A civil-protection agency equips volunteer brigades with long-range quadcopters, flown by first-person video, to look for missing people and watch fire fronts. The brigades fit their own motors, boards, camera, radio and battery. They need the bare frame, for 7-inch propellers.

The agency buys by open tender, so the frame must take standard electronics from any supplier. Crashes are routine. A volunteer must be able to replace one damaged corner in the field with hex keys, leaving the boards in place, and stocks few kinds of spare. Before the series, the agency wants a cheap sample that proves the fits on the ground and never flies.

This is a middle-priced product: cost counts, but stiffness and repair count more. The maker is a general workshop with turning, milling, sheet-metal work, routing, printing in rigid plastics and moulding, and with the usual stockists and subcontractors.

| Need | Target or limit |
|---|---|
| Volume | 1,000 frames a year |
| Propellers | 7 inch (178 mm), at least 5 mm clear in plan of the body and each other |
| Full thrust | 30 N per motor; the motor moves 1 mm at most |
| Hard landing | 150 N at one motor, nothing breaks |
| Bare frame | at most 250 g |
| Size without propellers | at most 320 × 280 × 60 mm |
| Battery | 1 kg, on 20 mm straps; aircraft 1.7 kg in all |
| Motors | four M3 on a 16 or 19 mm circle; up to 38 mm across |
| Control boards | 30.5 and 20 mm squares, M3; stack up to 30 mm high |
| Video transmitter | 30.5 mm square, M3, or 20 mm, M2 |
| Camera | 19 mm wide and high, M2 side screws, tilts 0 to 40° up |
| Video antenna | SMA bulkhead socket, 8 mm hexagon, aimed up and aft |
| Receiver antenna | T with a 5 mm bar and a hub up to 6.5 mm |
| Weather | rain |

The designer's answer:

**What the loads ask**

Four motors give 4 × 30 = 120 N on a 1.7 kg aircraft. The 1 kg battery then presses on its seat with 120 × 1/1.7 = 71 N. The arms have the harder task: 30 N at the motor with 1 mm of movement, and 150 N in a hard landing. Stiffness will set their thickness, and the landing will test the hub.

**Where the rotors stand**

A 7-inch disc has a radius of 88.9 mm. The boards need a 30.5 mm hole pitch, so the body comes out 44 mm wide at the top plate. The body is about 205 mm long, to hold camera, control stack and transmitter in a row. Beside such a body each motor must stand at least 22 + 88.9 + 5 = 116 mm from the centre line.

I put the motors 238 mm apart across and 213 mm fore and aft. Each arm starts at a hub screw 15.25 mm off the centre line, runs out at 35.5° and carries its motor 127.5 mm along.

| Choice | Taken | Alternative | Why the alternative loses |
|---|---|---|---|
| Rotor layout | 238 × 213 mm | 213 mm square | The discs cut over 2 mm into the top plate's plan |
| | | 238 mm square | Arms 8 mm longer, a quarter more bending, frame 25 mm longer, and no target gains |
| Arms | four loose, one shape | one cross-shaped plate | One broken corner scraps the whole, and the boards must come off |
| Arm thickness | 6 mm | 5 mm | Bends 1.06 mm at full thrust; the limit is 1 mm |
| Hub | a plate above and a plate below | one plate | One 3 mm plate takes the whole moment in bending |
| Battery | on a top plate | under the hub | The aircraft would land on it |

**Arms that bend less than a millimetre**

The flying frame is cut from woven carbon/epoxy sheet: 55 GPa and 600 MPa along the weave. An arm is 18 mm wide and 6 mm thick, so I = 18 × 6³/12 = 324 mm⁴. From the outer clamp screw to the motor is 103 mm. The tip rises 30 × 103³/(3 × 55,000 × 324) = 0.6 mm.

The weakest section is through that screw's hole. The arm flares there to 19.8 mm, less a 3.2 mm hole. Stress is 30 × 103/(16.6 × 6²/6) = 31 MPa, and 155 MPa in the 150 N landing.

The ground sample is cut from phenolic laminate, and that is the material the parts list calls up. It is cheaper and proves every fit. At about 7 GPa its arms would bend 4.8 mm, so **a phenolic frame must not be flown**. A mark alone won't stop anyone flying it, so three of the sample's four arms have no motor slots, and only one takes a motor. All four are orange, routed from sheet sprayed on both faces, and are stencilled GROUND ONLY on each face. The sample's lower, middle and top plates carry the same lettering on their undersides, since carbon spare arms would fit them.

**A hub that lets go of one arm**

The arm roots lie between a 3 mm lower plate and a 3 mm middle plate. Each arm has two M3 screws, 24.5 mm apart. The inner one ends in a hub standoff, the outer one in a press nut in the middle plate. The two roots of a pair butt on the centre line with a 0.1 mm gap. A shared centre screw passes through a half-hole in each and keys them together.

In the hard landing the outer screw sees 150 × 127.5/24.5 = 780 N. An M3 A2-70 screw yields at about 2.2 kN. Tightening already puts about 0.8/(0.2 × 0.003) = 1.3 kN in it. Even with all 780 N on top, the 2.1 kN stays just under yield, leaving out the twist left by tightening, so the hub test must confirm it. Across the centre line the plates work as a couple, 9 mm between mid-planes: 150 × 119/9 = 2.0 kN in each. The middle plate's 18 mm bridge, less its nut hole, carries that at 2,000/(13.75 × 3) = 48 MPa.

To change an arm, take out its two screws and the centre screw from below with a 2 mm key, unscrew the motor, leaving its leads connected, and draw the arm out sideways. The boards and the top plate stay on. The arm is flat with through holes, so it turns over to fit either side and one spare serves all corners.

**Boards, battery and leads**

The middle plate carries both board squares at the centre and again 66 mm aft for the transmitter. The control stack's screws pass, heads and all, through 6.2 mm slots in the lower plate. They clamp the middle plate alone, so the stack comes off without loosening the arms.

Eight stock 35 mm standoffs carry the 2 mm top plate. Its side rails are 12.5 mm wide. If the whole 71 N sat midway between the hub standoffs, each rail would see 35.5 × 65/4 = 577 N mm, or 69 MPa. Windows 51 and 41 mm long pass the straps and the battery lead. Motor leads enter through the open sides.

The top plate's screw heads stand 1.65 mm proud. Under a bare pack, a crash could drive them into the lithium cells and start a fire. So a 3 mm TPU pad is stuck along each rail, with 6.2 mm holes where the heads sit 1.35 mm below its top. A crash at 200 times gravity would press the 1 kg pack down with 2 kN, or 1 MPa on some 2,000 mm² of pad. At about 30 MPa stiffness the pads give 3 × 1/30 = 0.1 mm. That counts only while the top plate holds: 2 kN midway between the hub standoffs would put 69 × 2,000/71 = 1,940 MPa in its rails, against 600. The pack's real spread of load has to be calculated, and the plate thickened to suit. The holes also let a key reach the screws.

**Camera and antennas**

Two upright 2 mm plates stand 19.4 mm apart and locate by tabs in the middle and top plates. Three pivot holes give a choice of camera position, and screw friction holds the tilt.

The antennas sit on a flexible holder at the tail. The video socket points aft, 30° above level. Two loops grip the receiver's T.

**Pieces and how they are made**

At 1,000 frames a year, flat pieces suit a router: no tooling, and one sheet yields many. Inside corners keep the cutter's radius, and the tabs and their square slots get small round reliefs. Our printers run rigid plastics only, so the flexible holder is moulded and needs draft.

| Piece | Count | Material | Process |
|---|---|---|---|
| Blank arm, 6 mm, without motor slots | 3 in the sample; none to fly | phenolic laminate | routed |
| Arm, 6 mm | 1 in the sample; 4 to fly | phenolic laminate (sample); carbon/epoxy to fly | routed |
| Lower plate, 3 mm | 1 | same | routed |
| Middle plate, 3 mm | 1 | same | routed |
| Top plate, 2 mm | 1 | same | routed |
| Camera plate, 2 mm | 2 | same | routed |
| Battery pad, 3 mm | 2 | TPU sheet, self-adhesive | routed |
| Antenna holder | 1 | TPU | injection moulded |
| Standoff M3 × 35 | 8 | aluminium 6061-T6, anodised | bought |
| Press nut M3 | 6 | stainless steel 303 | bought |
| M3 button screws: 12 × 8 mm, 6 × 14 mm, 4 × 18 mm | 22 | stainless steel | bought |
| M2 × 10 screws and locking nuts | 2 each | stainless steel | bought |

**Order of assembly**

1. Press the six nuts into the middle plate. Fit the antenna holder and the nose and tail standoffs.
2. Stand the hub screws up through the lower plate on a jig and drop the arms over them. A peg in each shaft relief sets the arm's angle.
3. Lower the middle plate and spin on the hub standoffs, which clamp the stack.
4. Lift it off the jig and drive the outer and centre screws from below.
5. Stand the camera plates in their slots, lower the top plate over their tabs and fit its eight screws.
6. Stick a battery pad along each rail, over the screw heads.

The M3 screws get thread lock and 0.8 N m.

**Check against the brief**

| Target | Verdict |
|---|---|
| 1,000 a year | not shown: 11 routed pieces a frame make 11,000 a year, and the router's hours are still to be worked out |
| Propeller clearance 5 mm | met: 7.6 mm to the ends of the hub plates' lobes, 9.7 mm to the top plate, 35 mm between discs |
| Motor moves 1 mm at most | met by calculation in carbon/epoxy: 0.6 mm, or just under 0.8 mm if the root bends freely between its two screws; clamp give to be tested |
| 150 N landing | arm at 155 of 600 MPa, without the peak at its screw hole, which is still to be calculated; the clamped hub is to be tested |
| 250 g | 238 g in carbon/epoxy, of which the battery's pads are 11 g; to be weighed |
| 320 × 280 × 60 mm | met: 281 × 247 × 53.7 mm over guards and battery pads |
| Battery | load and straps met: 69 of 600 MPa in the top plate. Pack kept off the screw heads by calculation: 1.35 mm clear at rest, 1.25 mm in a crash at 200 times gravity if the top plate holds, which isn't shown; a drop with a dummy pack is to be tested |
| Motors, boards, transmitter | met: holes as specified, 35 mm clear height; a 38 mm motor reaches 19 mm from its shaft, the guard 25 mm |
| Camera | met for the body: its corners swing at 13.4 mm, with 17.5 mm free; lens view to be tested |
| Antennas | receiver T: sizes met; video socket: its thread leans 30° in a level hole and is about 0.2 mm tight, so fit and grip are to be tested |
| Field repair | met with unworn screws: three frame screws with one key, besides the motor's own |
| Ground sample | fits met: phenolic set. Kept from flight as supplied: only one of its four arms takes a motor. Carbon spare arms would undo that, and only the lettering on the plates warns against it, so this stays open |
| Rain | to be tested, above all aluminium against carbon |
| Cost | not costed; to be priced before release |

Weak spots, of which I accept only the first:
- There is little room for larger propellers. A 7.5-inch disc leaves little more than 1 mm to the ends of the hub plates' lobes.
- The frame stands on its lower screw heads, which will wear on hard ground. Worn sockets would stop a field repair, so the lower plate needs feet, which aren't in the model yet.
- The ground sample has the shape of a flying frame, and its one slotted arm would fit a flying frame as a spare. Only the orange faces and the lettering warn against that. Its plates would fit one too, and three carbon spare arms would let the sample take four motors. There only the lettering warns. Before the sample ships, its outer screws must move, in arms and plates alike, so that neither frame takes the other's arms, or the agency must agree to scrap it after the trials.

design.py (build123d, millimetres) builds the pieces and their assembly, and ends with product, the parts list, where each made piece names the folder of its shop programs. Its other words: bodies: what moves as one, the first standing still; joins: how the copies of a body hold; joints: a tree, each at 0 in the pose drawn; order: each copy with the way it comes from, and how far; part_of: the larger machine; carries: the load of its use; yearly: how many are made in a year; spec: the ratings, loads, sizes and flows of such a product; tools: tool points with their payload.

FILE: design.py
"""Quadcopter frame: four arms clamped between two plates, a top plate on eight standoffs."""

from math import acos, atan2, cos, hypot, radians, sin, tan

from build123d import *


# Sheets
SHEET = "carbon/epoxy, T300 3K woven, 0/90"  # the stock to order: 1.55 g/cm3, 55 GPa and 600 MPa along the weave
LAMINATE = "phenolic laminate"
ARM_T = 6
LOWER_T = 3
MIDDLE_T = 3
TOP_T = 2
CAMERA_T = 2

# Screws and nuts: the M3 screws are A2-70, set with removable thread lock at 0.8 N m
M3, M3_PITCH, M3_CLEAR = 3, 0.5, 3.2
M2, M2_CLEAR = 2, 2.2
BUTTON_D, BUTTON_H, BUTTON_KEY = 5.7, 1.65, 2  # ISO 7380 M3
CAP_D, CAP_H, CAP_KEY = 3.8, 2, 1.5  # ISO 4762 M2
NUT_AF, NUT_H, NUT_COLLAR_D, NUT_COLLAR_H = 4, 1.6, 3.8, 0.6  # nylon-insert nut M2, under the antenna holder
KEY_DEPTH = 1.1
PRESS_NUT_D, PRESS_NUT_H, PRESS_SHANK_H = 5.6, 1.5, 1.5  # broaching nut for laminates, KFS2-M3 pattern
PRESS_SHANK_D = 4.25  # its hole; the knurl is 4.7 over the teeth and cuts its own splines there
PRESS_NUT_MOUTH = 0.2
PLATE_SCREW_L = 8
CLAMP_SCREW_L = 14
HUB_SCREW_L = 18
HOLDER_SCREW_L = 10

# Standoffs, in four pairs: the stock M3 x 35 aluminium kind, with a hexagon at each end
POST_X, HUB_Y, END_Y = 15.25, 32.5, 94
POST_H, POST_AF, POST_WAIST_D = 35, 5.5, 4.8
POST_HEX_L, POST_CONE_L, POST_CHAMFER = 5, 0.8, 0.4
POST_THREAD_L, POST_DRILL_L, POST_MOUTH = 8, 10.5, 0.3

# Arm: lengths run along it from the screw of its hub standoff
ARM_ANGLE = 35.5
# The motors stand 238 apart across and 213 fore and aft, which takes 7 inch propellers: 35 between the discs, 13 to the end standoffs, 10 to the top plate.
ARM_L, ARM_W = 127.5, 18
OUTER_SCREW_AT = 24.5
FLARE_AT, EAR_AT, EAR_W, EAR_R = 31, 11.5, 23.4, 2.5  # the ear leaves room for a nut under the transmitter's front holes
ROOT_AT, ROOT_SIDE, ROOT_HALF, ROOT_KNEE_X, ROOT_R = 9, 7, 7.5, 12.5, 3
ROOT_GAP = 0.1  # between the two roots of a pair
PAD_R, NECK_R, TIP_AT, TIP_R = 13.7, 16, 19, 6
MOTOR_CIRCLES, SHAFT_RELIEF_D = (16, 19), 9  # motor seat: 4 x M3 on a 16 or 19 mm circle
GUARD_FROM, GUARD_TO, GUARD_HALF, GUARD_R, GUARD_TIP_R = 9.7, 23, 6.5, 3, 2

# Boards: the 30.5 and 20 mm squares of flight controllers and video transmitters
STACK_LARGE, STACK_SMALL, VTX_Y = 30.5, 20, 66

# Middle plate
BAY_HALF, WAIST_HALF, WAIST_Y = 19.75, 21.5, 18.5
LOBE_AT, LOBE_W, LOBE_R, LOBE_ROOT_Y, LOBE_ROOT_R = 31, 18, 3, 53, 8
NOSE_Y, CORNER_R = 89, 2
FORK_Y, FORK_HALF, FORK_START_Y, FORK_ANGLE, FORK_R = 98.5, 6, 95.5, 28, 4.5
CENTRE_WINDOW = 14
TRAPEZE_FROM, TRAPEZE_TO, TRAPEZE_NARROW, TRAPEZE_WIDE, TRAPEZE_R = 13, 22.5, 14, 28, 1.5
HEXAGON_Y, HEXAGON_L, HEXAGON_W = 46.5, 12, 27
BAY_WINDOW_W, VTX_WINDOW_L = 16, 18
NOSE_WINDOW_Y, NOSE_WINDOW_L, TONGUE_W, TONGUE_GAP = -70.5, 25, 5, 5.5

# Lower plate
LOWER_LOBE_W, LOWER_END_Y, LOWER_R = 13, 39, 6
STACK_SLOT_W = 6.2  # passes an ISO 7380 or ISO 4762 M3 head

# Top plate
TOP_HALF, TOP_EAR_R, TOP_NOSE_Y = 22, 4.25, 88
SHOULDER_FROM, SHOULDER_TO, SHOULDER_R = -88.5, -83.5, 5
HORN_START_Y, HORN_ANGLE, HORN_R, NOTCH_HALF, NOTCH_Y = 90, 30, 2.3, 8.5, 92
TOP_WINDOW_W, TOP_WINDOW_R = 19, 2.5
TOP_WINDOWS = [(-79, -66.5), (-57.5, -39), (-25.5, 25.5), (39, 80)]

# Battery pads, in self-adhesive TPU 95A sheet: they hold the pack clear of the top plate's screw heads
BATTERY_PAD_T, BATTERY_PAD_HOLE_D = 3, 6.2

# Camera plates, for a 19 mm micro camera on two M2 screws
CAMERA_GAP = 19.4
CAMERA_FRONT_Y, CAMERA_BACK_Y, CAMERA_HEEL, CAMERA_WAIST_R = -88.5, -57, 1, 5
CAMERA_RIM, CAMERA_WINDOW_H, CAMERA_WEB, CAMERA_WINDOW_R = 3.3, 9, 4.5, 2.5
PIVOT_FIRST_Y, PIVOT_PITCH, PIVOT_COUNT = -85.5, 3.7, 3
TAB_YS, TAB_L, TAB_H = (-83.7, -62), 5, 2
TAB_RELIEF_D, TAB_LEAD_IN = 1.4, 0.3  # the reliefs let the shoulders seat
SLOT_W = 2.3  # takes sheet that is 0.15 over its thickness
TOP_SLOT_L, TOP_SLOT_R = 6.6, 0.9
DECK_SLOT_L, DECK_RELIEF_D, DECK_RELIEF_IN = 5.25, 1.2, 0.4  # square ends that set the plate fore and aft

# Antenna holder, in TPU 95A: lengths run aft from its two screws
HOLDER_Y, HOLDER_X = 104, 9.25
DRAFT, MAST_DRAFT = 1, 0.5  # moulded, since the shop's printers take no TPU
BOSS_D, BOSS_H, BOSS_BORE_D, BOSS_HOLE_D = 7, 6.4, 4.4, 2.4
LOOP_IN, LOOP_OUT, LOOP_FROM, LOOP_L, LOOP_H, LOOP_CHAMFER = 11.5, 16.7, 7.5, 10, 9.2, 2.4
LOOP_BORE_D = 4.8  # stretches over the 5 mm bar of the receiver's T antenna
BRIDGE_GAP = 7.5
BRIDGE_L, BRIDGE_FLAT, BRIDGE_TOE = 8.4, 5.5, 4.6  # bridge and mast end ahead of the T's hub, which may be 6.5 across
COAX_D = 3.4  # passes the T's stem and its U.FL plug
MAST_W, MAST_FOOT, MAST_L, MAST_DEPTH, MAST_LEAN, MAST_CHAMFER = 11.5, 7.3, 27, 13, 30, 2.4
MAST_HEAD, MAST_ROOF, MAST_WALL = 13, 5.5, 2.5
CHANNEL_FLOOR, CHANNEL_H, CHANNEL_R = 7.6, 19.4, 2.5
SMA_AT, SMA_D, CHANNEL_W = 20, 6.6, 8.4  # SMA bulkhead socket: 1/4-36 thread, 8 mm hexagon

# Heights: the frame stands on the heads of its lower screws
LOWER_Z = BUTTON_H
ARM_Z = LOWER_Z + LOWER_T
MIDDLE_Z = ARM_Z + ARM_T
DECK_Z = MIDDLE_Z + MIDDLE_T
TOP_Z = DECK_Z + POST_H

ON_BASE = (Align.CENTER, Align.CENTER, Align.MIN)
HANGING = (Align.CENTER, Align.CENTER, Align.MAX)
ARM_COS, ARM_SIN = cos(radians(ARM_ANGLE)), sin(radians(ARM_ANGLE))


def along_arm(length, side=0):
    """A point of the rear right arm, in the plan of the frame."""
    return POST_X + length * ARM_COS - side * ARM_SIN, HUB_Y + length * ARM_SIN + side * ARM_COS


def on_arm(x, y):
    """A point of the frame's plan, along and across the rear right arm."""
    return (x - POST_X) * ARM_COS + (y - HUB_Y) * ARM_SIN, (y - HUB_Y) * ARM_COS - (x - POST_X) * ARM_SIN


def four(x, y):
    return [(x, y), (-x, y), (-x, -y), (x, -y)]


HUB_POSTS = four(POST_X, HUB_Y)
END_POSTS = four(POST_X, END_Y)
PRESS_NUTS = four(*along_arm(OUTER_SCREW_AT)) + [(0, HUB_Y), (0, -HUB_Y)]
HOLDER_SCREWS = [(HOLDER_X, HOLDER_Y), (-HOLDER_X, HOLDER_Y)]
CAMERA_X = (CAMERA_GAP + CAMERA_T) / 2
TAB_SLOTS = [(x, y) for x in (CAMERA_X, -CAMERA_X) for y in TAB_YS]
LOOP_MOUTH = Plane((LOOP_OUT, LOOP_FROM + LOOP_L / 2, LOOP_H / 2), x_dir=(0, 1, 0), z_dir=(-1, 0, 0))
MAST_COS, MAST_SIN = cos(radians(MAST_LEAN)), sin(radians(MAST_LEAN))


def on_mast(height, depth=0):
    """A point (y, z) of the antenna holder, up the mast's leaning front and square to it aft."""
    return MAST_FOOT - height * MAST_SIN + depth * MAST_COS, height * MAST_COS + depth * MAST_SIN


MAST_NAPE = on_mast(MAST_L - MAST_HEAD, MAST_DEPTH)
MAST_FRONT = [on_mast(0), on_mast(MAST_L - MAST_CHAMFER), on_mast(MAST_L - MAST_CHAMFER, MAST_DEPTH - MAST_ROOF), on_mast(MAST_L, MAST_DEPTH - MAST_ROOF)]
MAST_SIDE = [(BRIDGE_L, 0), MAST_NAPE, on_mast(MAST_L, MAST_DEPTH), *reversed(MAST_FRONT)]


def make_arm(slotted=True):
    """One shape for all four corners; two of them lie turned over."""
    with BuildPart() as arm:
        with BuildSketch() as plan:
            # Root: flared under the lobe, then cranked to butt on its neighbour at the centre line
            with BuildLine():
                inner_knee = ((ROOT_SIDE * ARM_COS - ROOT_HALF) / ARM_SIN, -ROOT_SIDE)
                butt = [on_arm(ROOT_GAP / 2, HUB_Y + ROOT_HALF), on_arm(ROOT_GAP / 2, HUB_Y - ROOT_HALF)]
                FilletPolyline((ARM_L, ARM_W / 2), (FLARE_AT, ARM_W / 2), (EAR_AT, EAR_W / 2), on_arm(ROOT_KNEE_X, HUB_Y + ROOT_HALF), butt[0], radius=[NECK_R, EAR_R, ROOT_R])
                Line(*butt)
                FilletPolyline(butt[1], inner_knee, (ROOT_AT, -ROOT_SIDE), (EAR_AT, -EAR_W / 2), (FLARE_AT, -ARM_W / 2), (ARM_L, -ARM_W / 2), radius=[ROOT_R, EAR_R, EAR_R, NECK_R])
                Line((ARM_L, -ARM_W / 2), (ARM_L, ARM_W / 2))
            make_face()
            # Motor pad and its pointed guard
            lean = (PAD_R - TIP_R) / TIP_AT
            rise = (1 - lean**2) ** 0.5
            with Locations((ARM_L, 0)):
                Circle(PAD_R)
                Polygon((PAD_R * lean, -PAD_R * rise), (TIP_AT + TIP_R * lean, -TIP_R * rise), (TIP_AT + TIP_R * lean, TIP_R * rise), (PAD_R * lean, PAD_R * rise), align=None)
            with Locations((ARM_L + TIP_AT, 0)):
                Circle(TIP_R)
            fillet(plan.vertices().filter_by_position(Axis.X, ARM_L - PAD_R, ARM_L), NECK_R)
        extrude(amount=ARM_T)

        with BuildSketch():
            with Locations((ARM_L, 0)):
                Circle(SHAFT_RELIEF_D / 2)
                if slotted:
                    with PolarLocations(sum(MOTOR_CIRCLES) / 4, 4, start_angle=45):
                        SlotCenterToCenter((MOTOR_CIRCLES[1] - MOTOR_CIRCLES[0]) / 2, M3_CLEAR)
            with BuildLine():
                FilletPolyline((ARM_L + GUARD_FROM, -GUARD_HALF), (ARM_L + GUARD_TO, 0), (ARM_L + GUARD_FROM, GUARD_HALF), radius=[GUARD_R, GUARD_TIP_R, GUARD_R], close=True)
            make_face()
        extrude(amount=ARM_T, mode=Mode.SUBTRACT)

        # Two screw holes, and half a hole in the butt for the centre screw that keys the pair
        with Locations((0, 0), (OUTER_SCREW_AT, 0), on_arm(0, HUB_Y)):
            Hole(M3_CLEAR / 2)
    return arm.part


def make_blank_arm():
    """For three corners of the ground sample: it takes no motor, so the sample can't fly."""
    return make_arm(slotted=False)


def make_lower_plate():
    half = LOWER_LOBE_W / 2
    with BuildPart() as plate:
        with BuildSketch():
            with BuildLine():
                waist = along_arm((WAIST_HALF - POST_X - half * ARM_SIN) / ARM_COS, -half)
                end = along_arm((LOWER_END_Y - HUB_Y - half * ARM_COS) / ARM_SIN, half)
                FilletPolyline((WAIST_HALF, 0), waist, along_arm(OUTER_SCREW_AT, -half), radius=LOWER_R)
                ThreePointArc(along_arm(OUTER_SCREW_AT, -half), along_arm(OUTER_SCREW_AT + half), along_arm(OUTER_SCREW_AT, half))
                FilletPolyline(along_arm(OUTER_SCREW_AT, half), end, (0, LOWER_END_Y), radius=LOWER_R)
                mirror(about=Plane.YZ)
                mirror(about=Plane.XZ)
            make_face()
            # The stack screws of both squares pass through these slots head and all, and clamp the middle plate alone
            with PolarLocations((STACK_LARGE + STACK_SMALL) / 4 * 2**0.5, 4, start_angle=45):
                SlotCenterToCenter((STACK_LARGE - STACK_SMALL) / 2 * 2**0.5, STACK_SLOT_W, mode=Mode.SUBTRACT)
        extrude(amount=LOWER_T)
        with Locations(*HUB_POSTS, *PRESS_NUTS):
            Hole(M3_CLEAR / 2)
    return plate.part


def make_middle_plate():
    ear_r = BAY_HALF - POST_X
    lobe = [(WAIST_HALF, WAIST_Y), along_arm(LOBE_AT, -LOBE_W / 2), along_arm(LOBE_AT, LOBE_W / 2), (BAY_HALF, LOBE_ROOT_Y)]
    lobe_radii = [LOBE_R, LOBE_R, LOBE_R, LOBE_ROOT_R]
    fork_tip = (FORK_HALF, FORK_START_Y + (BAY_HALF - FORK_HALF) / tan(radians(FORK_ANGLE)))
    with BuildPart() as plate:
        with BuildSketch():
            with BuildLine():
                FilletPolyline((0, -NOSE_Y), (POST_X - ear_r, -NOSE_Y), (POST_X - ear_r, -END_Y), radius=CORNER_R)
                ThreePointArc((POST_X - ear_r, -END_Y), (POST_X, -END_Y - ear_r), (BAY_HALF, -END_Y))
                FilletPolyline((BAY_HALF, -END_Y), *[(x, -y) for x, y in reversed(lobe)], *lobe, (BAY_HALF, FORK_START_Y), fork_tip, (FORK_HALF, FORK_Y), (0, FORK_Y),
                               radius=[*reversed(lobe_radii), *lobe_radii, LOBE_ROOT_R, FORK_R, CORNER_R])
                mirror(about=Plane.YZ)
            make_face()
        extrude(amount=MIDDLE_T)

        # Windows fore and aft of each pair of roots
        with BuildSketch() as hub_windows:
            Polygon((TRAPEZE_NARROW / 2, TRAPEZE_FROM), (TRAPEZE_WIDE / 2, TRAPEZE_TO), (-TRAPEZE_WIDE / 2, TRAPEZE_TO), (-TRAPEZE_NARROW / 2, TRAPEZE_FROM), align=None)
            flat, side = (HEXAGON_W - HEXAGON_L) / 2, HEXAGON_L / 2
            with Locations((0, HEXAGON_Y)):
                Polygon((flat, -side), (HEXAGON_W / 2, 0), (flat, side), (-flat, side), (-HEXAGON_W / 2, 0), (-flat, -side), align=None)
            fillet(hub_windows.vertices(), TRAPEZE_R)
            mirror(about=Plane.XZ)
        extrude(amount=MIDDLE_T, mode=Mode.SUBTRACT)

        # Windows under the stack, the video transmitter and the camera
        with BuildSketch() as bay_windows:
            Rectangle(CENTRE_WINDOW, CENTRE_WINDOW)
            with Locations((0, VTX_Y)):
                Rectangle(BAY_WINDOW_W, VTX_WINDOW_L)
            with Locations((0, NOSE_WINDOW_Y)):
                Rectangle(TONGUE_GAP, NOSE_WINDOW_L)
                with GridLocations(0, (NOSE_WINDOW_L + TONGUE_W) / 2, 1, 2):
                    Rectangle(BAY_WINDOW_W, (NOSE_WINDOW_L - TONGUE_W) / 2)
            fillet(bay_windows.vertices(), CORNER_R)
            with Locations(*TAB_SLOTS):
                Rectangle(SLOT_W, DECK_SLOT_L)
                with GridLocations(SLOT_W - 2 * DECK_RELIEF_IN, DECK_SLOT_L - 2 * DECK_RELIEF_IN, 2, 2):
                    Circle(DECK_RELIEF_D / 2)
        extrude(amount=MIDDLE_T, mode=Mode.SUBTRACT)

        with Locations(*PRESS_NUTS):
            Hole(PRESS_SHANK_D / 2)
        with Locations(*HUB_POSTS, *END_POSTS, *four(STACK_LARGE / 2, STACK_LARGE / 2), *four(STACK_SMALL / 2, STACK_SMALL / 2)):
            Hole(M3_CLEAR / 2)
        with Locations((0, VTX_Y)):
            with GridLocations(STACK_LARGE, STACK_LARGE, 2, 2):
                Hole(M3_CLEAR / 2)
            with GridLocations(STACK_SMALL, STACK_SMALL, 2, 2):
                Hole(M2_CLEAR / 2)
        with Locations(*HOLDER_SCREWS):
            Hole(M2_CLEAR / 2)
    return plate.part


def make_top_plate():
    inner, outer = POST_X - TOP_EAR_R, POST_X + TOP_EAR_R
    horn_tip = (NOTCH_HALF, HORN_START_Y + (TOP_HALF - NOTCH_HALF) / tan(radians(HORN_ANGLE)))
    with BuildPart() as plate:
        with BuildSketch():
            with BuildLine():
                FilletPolyline((0, -TOP_NOSE_Y), (inner, -TOP_NOSE_Y), (inner, -END_Y), radius=CORNER_R)
                ThreePointArc((inner, -END_Y), (POST_X, -END_Y - TOP_EAR_R), (outer, -END_Y))
                FilletPolyline((outer, -END_Y), (outer, SHOULDER_FROM), (TOP_HALF, SHOULDER_TO), (TOP_HALF, HORN_START_Y), horn_tip, (NOTCH_HALF, NOTCH_Y), (0, NOTCH_Y),
                               radius=[SHOULDER_R, SHOULDER_R, SHOULDER_R, HORN_R, CORNER_R])
                mirror(about=Plane.YZ)
            make_face()
            for front, back in TOP_WINDOWS:
                with Locations((0, (front + back) / 2)):
                    RectangleRounded(TOP_WINDOW_W, back - front, TOP_WINDOW_R, mode=Mode.SUBTRACT)
            with Locations(*TAB_SLOTS):
                RectangleRounded(SLOT_W, TOP_SLOT_L, TOP_SLOT_R, mode=Mode.SUBTRACT)
        extrude(amount=TOP_T)
        with Locations(*HUB_POSTS, *END_POSTS):
            Hole(M3_CLEAR / 2)
    return plate.part


def make_battery_pad():
    """One for each rail of the top plate, whose screw heads stand in its holes."""
    with BuildPart() as pad:
        with BuildSketch():
            SlotCenterToCenter(2 * END_Y, 2 * TOP_EAR_R, rotation=90)
        extrude(amount=BATTERY_PAD_T)
        with Locations((0, -END_Y), (0, -HUB_Y), (0, HUB_Y), (0, END_Y)):
            Hole(BATTERY_PAD_HOLE_D / 2)
    return pad.part


def make_camera_plate():
    """Lies flat: x runs aft along the frame, y up from half the clear height. The same either way up."""
    top = POST_H / 2
    waist = CAMERA_BACK_Y - (top - CAMERA_HEEL)
    sill, lintel = top - CAMERA_RIM - CAMERA_WINDOW_H, top - CAMERA_RIM
    with BuildPart() as plate:
        with BuildSketch() as plan:
            Polygon((CAMERA_FRONT_Y, 0), (waist, 0), (CAMERA_BACK_Y, top - CAMERA_HEEL), (CAMERA_BACK_Y, top), (CAMERA_FRONT_Y, top), align=None)
            for tab in TAB_YS:
                with Locations((tab, top)):
                    Rectangle(TAB_L, 2 * TAB_H)
                    with GridLocations(TAB_L + TAB_RELIEF_D, 0, 2, 1):
                        Circle(TAB_RELIEF_D / 2, mode=Mode.SUBTRACT)
            chamfer(plan.vertices().group_by(Axis.Y)[-1], TAB_LEAD_IN)
            with BuildLine():
                FilletPolyline((CAMERA_FRONT_Y + CAMERA_RIM, sill), (waist + sill - CAMERA_WEB, sill), (waist + lintel - CAMERA_WEB, lintel), (CAMERA_FRONT_Y + CAMERA_RIM, lintel), radius=CAMERA_WINDOW_R, close=True)
            make_face(mode=Mode.SUBTRACT)
            mirror(about=Plane.XZ)
            fillet(plan.vertices().sort_by_distance((waist, 0))[0], CAMERA_WAIST_R)
        extrude(amount=CAMERA_T)
        with Locations(*[(PIVOT_FIRST_Y + k * PIVOT_PITCH, 0) for k in range(PIVOT_COUNT)]):
            Hole(M2_CLEAR / 2)
    return plate.part


def make_standoff():
    corner, waist, core = POST_AF / 2 / cos(radians(30)), POST_WAIST_D / 2, (M3 - M3_PITCH) / 2
    end = [(0, POST_DRILL_L + core / tan(radians(59))), (core, POST_DRILL_L), (core, POST_THREAD_L), (M3 / 2, POST_THREAD_L), (M3 / 2, POST_MOUTH), (M3 / 2 + POST_MOUTH, 0),
           (corner - POST_CHAMFER, 0), (corner, POST_CHAMFER), (corner, POST_HEX_L), (waist, POST_HEX_L + POST_CONE_L)]
    with BuildPart() as post:
        with BuildSketch(Plane.XZ):
            Polygon(*end, *[(r, POST_H - z) for r, z in reversed(end)], align=None)
        revolve(axis=Axis.Z)
        with BuildSketch():
            RegularPolygon(POST_AF / 2, 6, major_radius=False)
        extrude(amount=POST_H, mode=Mode.INTERSECT)
    return post.part


def boss_tangent(x, y, side):
    """Where a line from (x, y) touches the antenna holder's right boss: side 1 inboard, -1 outboard."""
    angle = atan2(y, x - HOLDER_X) + side * acos(BOSS_D / 2 / hypot(x - HOLDER_X, y))
    return HOLDER_X + BOSS_D / 2 * cos(angle), BOSS_D / 2 * sin(angle)


def holder_mast():
    """Part of the antenna holder: a channel, open to the front, whose sides keep the video antenna's socket from turning."""
    crest_z = on_mast(MAST_L, MAST_DEPTH)[1]
    seat_z = on_mast(SMA_AT, MAST_DEPTH - MAST_WALL / 2)[1]
    aft = Axis((0, 0, 0), (0, MAST_COS, MAST_SIN))
    with BuildPart() as mast:
        with BuildSketch(Plane.YZ):
            Polygon(*MAST_SIDE, align=None)
        extrude(amount=MAST_W / 2, both=True)
        with BuildSketch(Plane.XZ):
            Trapezoid(MAST_W, crest_z, 90 - MAST_DRAFT, align=(Align.CENTER, Align.MIN))
        extrude(amount=MAST_L, both=True, mode=Mode.INTERSECT)
        walls = [mast.faces().sort_by(axis)[-1] for axis in (aft, Axis.Y)]
        with BuildSketch(Plane((0, *on_mast(MAST_L)), x_dir=(1, 0, 0), z_dir=aft.direction)):
            with GridLocations(MAST_W, 0, 2, 1):
                RegularPolygon(MAST_CHAMFER, 4)
        extrude(amount=MAST_DEPTH, mode=Mode.SUBTRACT)

        # Channel, down to an even wall under the socket's nut and along the back
        with BuildPart(mode=Mode.SUBTRACT):
            with BuildSketch(Plane((0, on_mast(MAST_L)[0], CHANNEL_FLOOR + CHANNEL_H / 2), x_dir=(1, 0, 0), z_dir=(0, 1, 0))):
                RectangleRounded(CHANNEL_W, CHANNEL_H, CHANNEL_R)
            extrude(amount=MAST_L, taper=MAST_DRAFT)
            for wall in walls:
                split(bisect_by=Plane(wall).offset(-MAST_WALL), keep=Keep.BOTTOM)

        # Holes for the socket and for the T antenna's lead, which also keeps the T from turning and sliding
        with BuildSketch(Plane.XZ):
            with Locations((0, seat_z)):
                Circle(SMA_D / 2)
            with Locations((0, LOOP_H / 2)):
                Circle(COAX_D / 2)
        extrude(amount=-MAST_L, mode=Mode.SUBTRACT)
    return mast.part


def make_antenna_holder():
    """A leaning mast for the video antenna's socket, and two loops behind it for the receiver's T antenna."""
    loop_to = LOOP_FROM + LOOP_L
    inboard, outboard = boss_tangent(BRIDGE_GAP / 2, MAST_FOOT, 1), boss_tangent(LOOP_OUT, LOOP_FROM, -1)
    with BuildPart() as holder:
        # Right boss, with the bridge that runs in to the mast and the web that runs out to the loop
        with BuildSketch():
            with BuildLine():
                Polyline(outboard, (LOOP_OUT, LOOP_FROM), (LOOP_OUT, loop_to), (LOOP_IN, loop_to), (LOOP_IN, BRIDGE_L), (BRIDGE_GAP / 2, BRIDGE_L), (BRIDGE_GAP / 2, MAST_FOOT), inboard)
                ThreePointArc(inboard, (HOLDER_X, -BOSS_D / 2), outboard)
            make_face()
        extrude(amount=LOOP_H, taper=DRAFT)
        with BuildSketch(Plane.YZ):
            Polygon((-BOSS_D, 0), (loop_to - LOOP_CHAMFER, 0), (loop_to, LOOP_CHAMFER), (loop_to, LOOP_H - LOOP_CHAMFER), (loop_to - LOOP_CHAMFER, LOOP_H), (LOOP_FROM + LOOP_H - BOSS_H, LOOP_H), (LOOP_FROM, BOSS_H), (-BOSS_D, BOSS_H), align=None)
        extrude(amount=LOOP_OUT, mode=Mode.INTERSECT)

        # The bridge falls away aft
        with BuildSketch(Plane.YZ):
            Polygon((BRIDGE_FLAT, BOSS_H), (BRIDGE_L, BRIDGE_TOE), (BRIDGE_L, LOOP_H), (BRIDGE_FLAT, LOOP_H), align=None)
        extrude(amount=LOOP_IN + LOOP_H * tan(radians(DRAFT)), mode=Mode.SUBTRACT)

        with BuildSketch(LOOP_MOUTH):
            Circle(LOOP_BORE_D / 2)
        extrude(amount=LOOP_OUT - LOOP_IN, taper=DRAFT, mode=Mode.SUBTRACT)
        with Locations((HOLDER_X, 0, BOSS_H)):
            CounterBoreHole(BOSS_HOLE_D / 2, BOSS_BORE_D / 2, CAP_H, BOSS_H)
        mirror(about=Plane.YZ)
        add(holder_mast())
    return holder.part


def make_button_screw(length):
    rim, crown, point = 0.25, 1.25, 0.35
    with BuildPart() as screw:
        with BuildSketch(Plane.XZ):
            with BuildLine():
                Polyline((crown, BUTTON_H), (0, BUTTON_H), (0, -length), (M3 / 2 - point, -length), (M3 / 2, point - length), (M3 / 2, 0), (BUTTON_D / 2, 0), (BUTTON_D / 2, rim))
                RadiusArc((BUTTON_D / 2, rim), (crown, BUTTON_H), -BUTTON_D / 2)
            make_face()
        revolve(axis=Axis.Z)
        with BuildSketch(Plane.XY.offset(BUTTON_H)):
            RegularPolygon(BUTTON_KEY / 2, 6, major_radius=False)
        extrude(amount=-KEY_DEPTH, mode=Mode.SUBTRACT)
    return screw.part


def make_plate_screw():
    return make_button_screw(PLATE_SCREW_L)


def make_clamp_screw():
    return make_button_screw(CLAMP_SCREW_L)


def make_hub_screw():
    return make_button_screw(HUB_SCREW_L)


def make_holder_screw():
    with BuildPart() as screw:
        Cylinder(CAP_D / 2, CAP_H, align=ON_BASE)
        Cylinder(M2 / 2, HOLDER_SCREW_L, align=HANGING)
        ends = screw.edges().filter_by(GeomType.CIRCLE).sort_by(Axis.Z)
        chamfer([ends[0], ends[-1]], 0.2)
        with BuildSketch(Plane.XY.offset(CAP_H)):
            RegularPolygon(CAP_KEY / 2, 6, major_radius=False)
        extrude(amount=-KEY_DEPTH, mode=Mode.SUBTRACT)
    return screw.part


def make_holder_nut():
    with BuildPart() as nut:
        with BuildSketch():
            RegularPolygon(NUT_AF / 2, 6, major_radius=False)
        extrude(amount=NUT_H)
        Cylinder(NUT_COLLAR_D / 2, NUT_H + NUT_COLLAR_H, align=ON_BASE)
        Hole(M2 / 2)
    return nut.part


def make_press_nut():
    with BuildPart() as nut:
        Cylinder(PRESS_NUT_D / 2, PRESS_NUT_H, align=ON_BASE)
        Cylinder(PRESS_SHANK_D / 2, PRESS_SHANK_H, align=HANGING)
        with Locations((0, 0, PRESS_NUT_H)):
            CounterSinkHole(M3 / 2, M3 / 2 + PRESS_NUT_MOUTH, counter_sink_angle=90)
    return nut.part


if __name__ == "__main__":
    arm, lower_plate, middle_plate, top_plate = make_arm(), make_lower_plate(), make_middle_plate(), make_top_plate()
    blank_arm, battery_pad = make_blank_arm(), make_battery_pad()
    camera_plate, standoff, antenna_holder = make_camera_plate(), make_standoff(), make_antenna_holder()
    plate_screw, clamp_screw, hub_screw = make_plate_screw(), make_clamp_screw(), make_hub_screw()
    holder_screw, holder_nut, press_nut = make_holder_screw(), make_holder_nut(), make_press_nut()
    OVER = Rot(180, 0, 0)

    assembly = Compound(children=[
        Location((0, 0, LOWER_Z)) * lower_plate,  # Lower plate-1
        Location((POST_X, HUB_Y, ARM_Z), ARM_ANGLE) * arm,  # Arm-1
        Location((-POST_X, HUB_Y, MIDDLE_Z), 180 - ARM_ANGLE) * OVER * blank_arm,  # Blank arm-1
        Location((-POST_X, -HUB_Y, ARM_Z), 180 + ARM_ANGLE) * blank_arm,  # Blank arm-2
        Location((POST_X, -HUB_Y, MIDDLE_Z), -ARM_ANGLE) * OVER * blank_arm,  # Blank arm-3
        Location((0, 0, MIDDLE_Z)) * middle_plate,  # Middle plate-1
        *[Location((x, y, DECK_Z)) * press_nut for x, y in PRESS_NUTS],  # Press nut
        *[Location((x, y, LOWER_Z)) * OVER * clamp_screw for x, y in PRESS_NUTS],  # Clamp screw, thread lock
        *[Location((x, y, DECK_Z)) * standoff for x, y in HUB_POSTS + END_POSTS],  # Standoff
        *[Location((x, y, LOWER_Z)) * OVER * hub_screw for x, y in HUB_POSTS],  # Hub screw, thread lock
        *[Location((x, y, MIDDLE_Z)) * OVER * plate_screw for x, y in END_POSTS],  # Plate screw, thread lock
        *[Location(Plane((x - CAMERA_T / 2, 0, DECK_Z + POST_H / 2), x_dir=(0, 1, 0), z_dir=(1, 0, 0))) * camera_plate for x in (CAMERA_X, -CAMERA_X)],  # Camera plate
        Location((0, HOLDER_Y, DECK_Z)) * antenna_holder,  # Antenna holder-1
        *[Location((x, y, DECK_Z + BOSS_H - CAP_H)) * holder_screw for x, y in HOLDER_SCREWS],  # Holder screw
        *[Location((x, y, MIDDLE_Z)) * OVER * holder_nut for x, y in HOLDER_SCREWS],  # Holder nut
        Location((0, 0, TOP_Z)) * top_plate,  # Top plate-1
        *[Location((x, y, TOP_Z + TOP_T)) * plate_screw for x, y in HUB_POSTS + END_POSTS],  # Plate screw, thread lock
        *[Location((x, 0, TOP_Z + TOP_T)) * battery_pad for x in (POST_X, -POST_X)],  # Battery pad
    ])


def copies(name, first, last):
    return [f"{name}-{k}" for k in range(first, last + 1)]


BATTERY_KG = 1  # six cells of 8 Ah, strapped on the top plate
ALL_UP_KG = 1.7  # the whole aircraft
THRUST = 30  # newtons that each arm is built for: a 3115 motor's, and half as much again as a 2806.5 gives on 7 inches
ABOVE, BELOW = [0, 0, 1], [0, 0, -1]
CARBON = {"material": LAMINATE, "finish": "#24272a plastic"}  # in carbon/epoxy THRUST bends an arm by 0.6, at 31 MPa; the sample's lower, middle and top plates are stencilled GROUND ONLY underneath
SAMPLE_ARM = {**CARBON, "finish": "#e8641b plastic"}  # sprayed orange and stencilled GROUND ONLY
ARMS = ["Arm-1", *copies("Blank arm", 1, 3)]  # the ground sample's; a flying frame has four of the slotted arm, and the loads are its own

product = {
    "name": "FPV quadcopter frame",
    "yearly": 1000,
    "part_of": "FPV quadcopter",
    "pieces": {
        "Arm": {"folder": "arm", **SAMPLE_ARM},
        "Blank arm": {"folder": "blank_arm", **SAMPLE_ARM},
        "Lower plate": {"folder": "lower_plate", **CARBON},
        "Middle plate": {"folder": "middle_plate", **CARBON},
        "Top plate": {"folder": "top_plate", **CARBON},
        "Camera plate": {"folder": "camera_plate", **CARBON},
        "Battery pad": {"folder": "battery_pad", "material": "TPU", "finish": "black plastic"},
        "Standoff": {"bought": f"aluminium standoff M3 x {POST_H}, female-female, hexagon ends", "material": "aluminium 6061-T6", "finish": "black anodised", "grams": 1.6,
                     "threads": [{"male": False, "d": M3, "pitch": M3_PITCH, "from": [0, 0, a], "to": [0, 0, b]} for a, b in ((0, POST_THREAD_L), (POST_H, POST_H - POST_THREAD_L))]},
        "Antenna holder": {"folder": "antenna_holder", "material": "TPU", "finish": "black plastic"},
        "Press nut": {"bought": "knurled broaching nut M3 for laminate", "material": "stainless steel 303", "finish": "stainless steel", "grams": 0.3,
                      "threads": [{"male": False, "d": M3, "pitch": M3_PITCH, "from": [0, 0, PRESS_NUT_H], "to": [0, 0, -PRESS_SHANK_H]}]},
        "Plate screw, thread lock": {"bought": f"ISO7380 M3x{PLATE_SCREW_L}", "finish": "stainless steel"},
        "Clamp screw, thread lock": {"bought": f"ISO7380 M3x{CLAMP_SCREW_L}", "finish": "stainless steel"},
        "Hub screw, thread lock": {"bought": f"ISO7380 M3x{HUB_SCREW_L}", "finish": "stainless steel"},
        "Holder screw": {"bought": f"ISO4762 M2x{HOLDER_SCREW_L}", "material": "stainless steel 304", "finish": "black stainless steel"},
        "Holder nut": {"bought": "ISO10511 M2", "finish": "stainless steel"},
    },
    "bodies": {"frame": ["Lower plate-1"]},
    "joins": [
        *[[nut, "Middle plate-1", "press"] for nut in copies("Press nut", 1, 6)],  # the knurl gives 0.45 of interference and is drawn at the size of its hole
        *[[pad, "Top plate-1", "glue"] for pad in copies("Battery pad", 1, 2)],
    ],
    "joints": [],  # sold bare: motors, propellers, boards, camera and cables are the builder's, and nothing in the frame moves
    # Screws go in first and pilot what follows: they stand head down on the fixed keys of a bench jig, and each standoff is spun on by its hexagon
    "order": [
        {"group": "deck", "steps": [
            {"put": ["Middle plate-1"]},
            {"put": copies("Press nut", 1, 6), "from": ABOVE, "travel": 10},
            {"put": ["Antenna holder-1"], "from": ABOVE, "travel": 10},
            {"put": copies("Holder screw", 1, 2), "from": ABOVE, "travel": 40},
            {"put": copies("Holder nut", 1, 2), "from": BELOW, "travel": 10},
            {"put": copies("Plate screw, thread lock", 1, 4), "from": BELOW, "travel": 15},
            *[{"put": [post], "from": ABOVE, "travel": 40} for post in copies("Standoff", 5, 8)],
        ]},
        {"put": ["Lower plate-1"]},
        {"put": copies("Hub screw, thread lock", 1, 4), "from": BELOW, "travel": 25},
        # Each arm drops over its hub screw, and its shaft relief over a shouldered peg of the jig, which clocks it and carries its tip
        *[{"put": [arm], "from": ABOVE, "travel": 20} for arm in ARMS],
        {"put": ["@deck"], "from": ABOVE, "travel": 20},
        *[{"put": [post], "from": ABOVE, "travel": 40} for post in copies("Standoff", 1, 4)],
        # The hub standoffs now clamp the sandwich, and it is lifted off the jig as one
        {"put": copies("Clamp screw, thread lock", 1, 6), "from": BELOW, "travel": 20},
        {"put": copies("Camera plate", 1, 2), "from": ABOVE, "travel": 40},
        {"put": ["Top plate-1"], "from": ABOVE, "travel": 15},
        {"put": copies("Plate screw, thread lock", 5, 12), "from": ABOVE, "travel": 15},
        {"put": copies("Battery pad", 1, 2), "from": ABOVE, "travel": 10},
    ],
    "tools": [{"on": "Top plate-1", "at": [0, 0, TOP_Z + TOP_T], "payload_kg": BATTERY_KG}],
    "carries": [{"on": ["Top plate-1"], "newtons": round(4 * THRUST * BATTERY_KG / ALL_UP_KG)}],  # the battery in a full-throttle climb
    "spec": {
        "grams": 238,
        "mates": [["Middle plate-1", f"holes {STACK_LARGE}"], ["Middle plate-1", f"holes {STACK_SMALL}"], ["Arm-1", f"PCD {MOTOR_CIRCLES[1]}"]],
        "loads": [{"on": arm, "newtons": THRUST, "way": ABOVE, "at": [x, y, MIDDLE_Z]} for arm, (x, y) in zip(ARMS, four(*along_arm(ARM_L)))],
    },
}
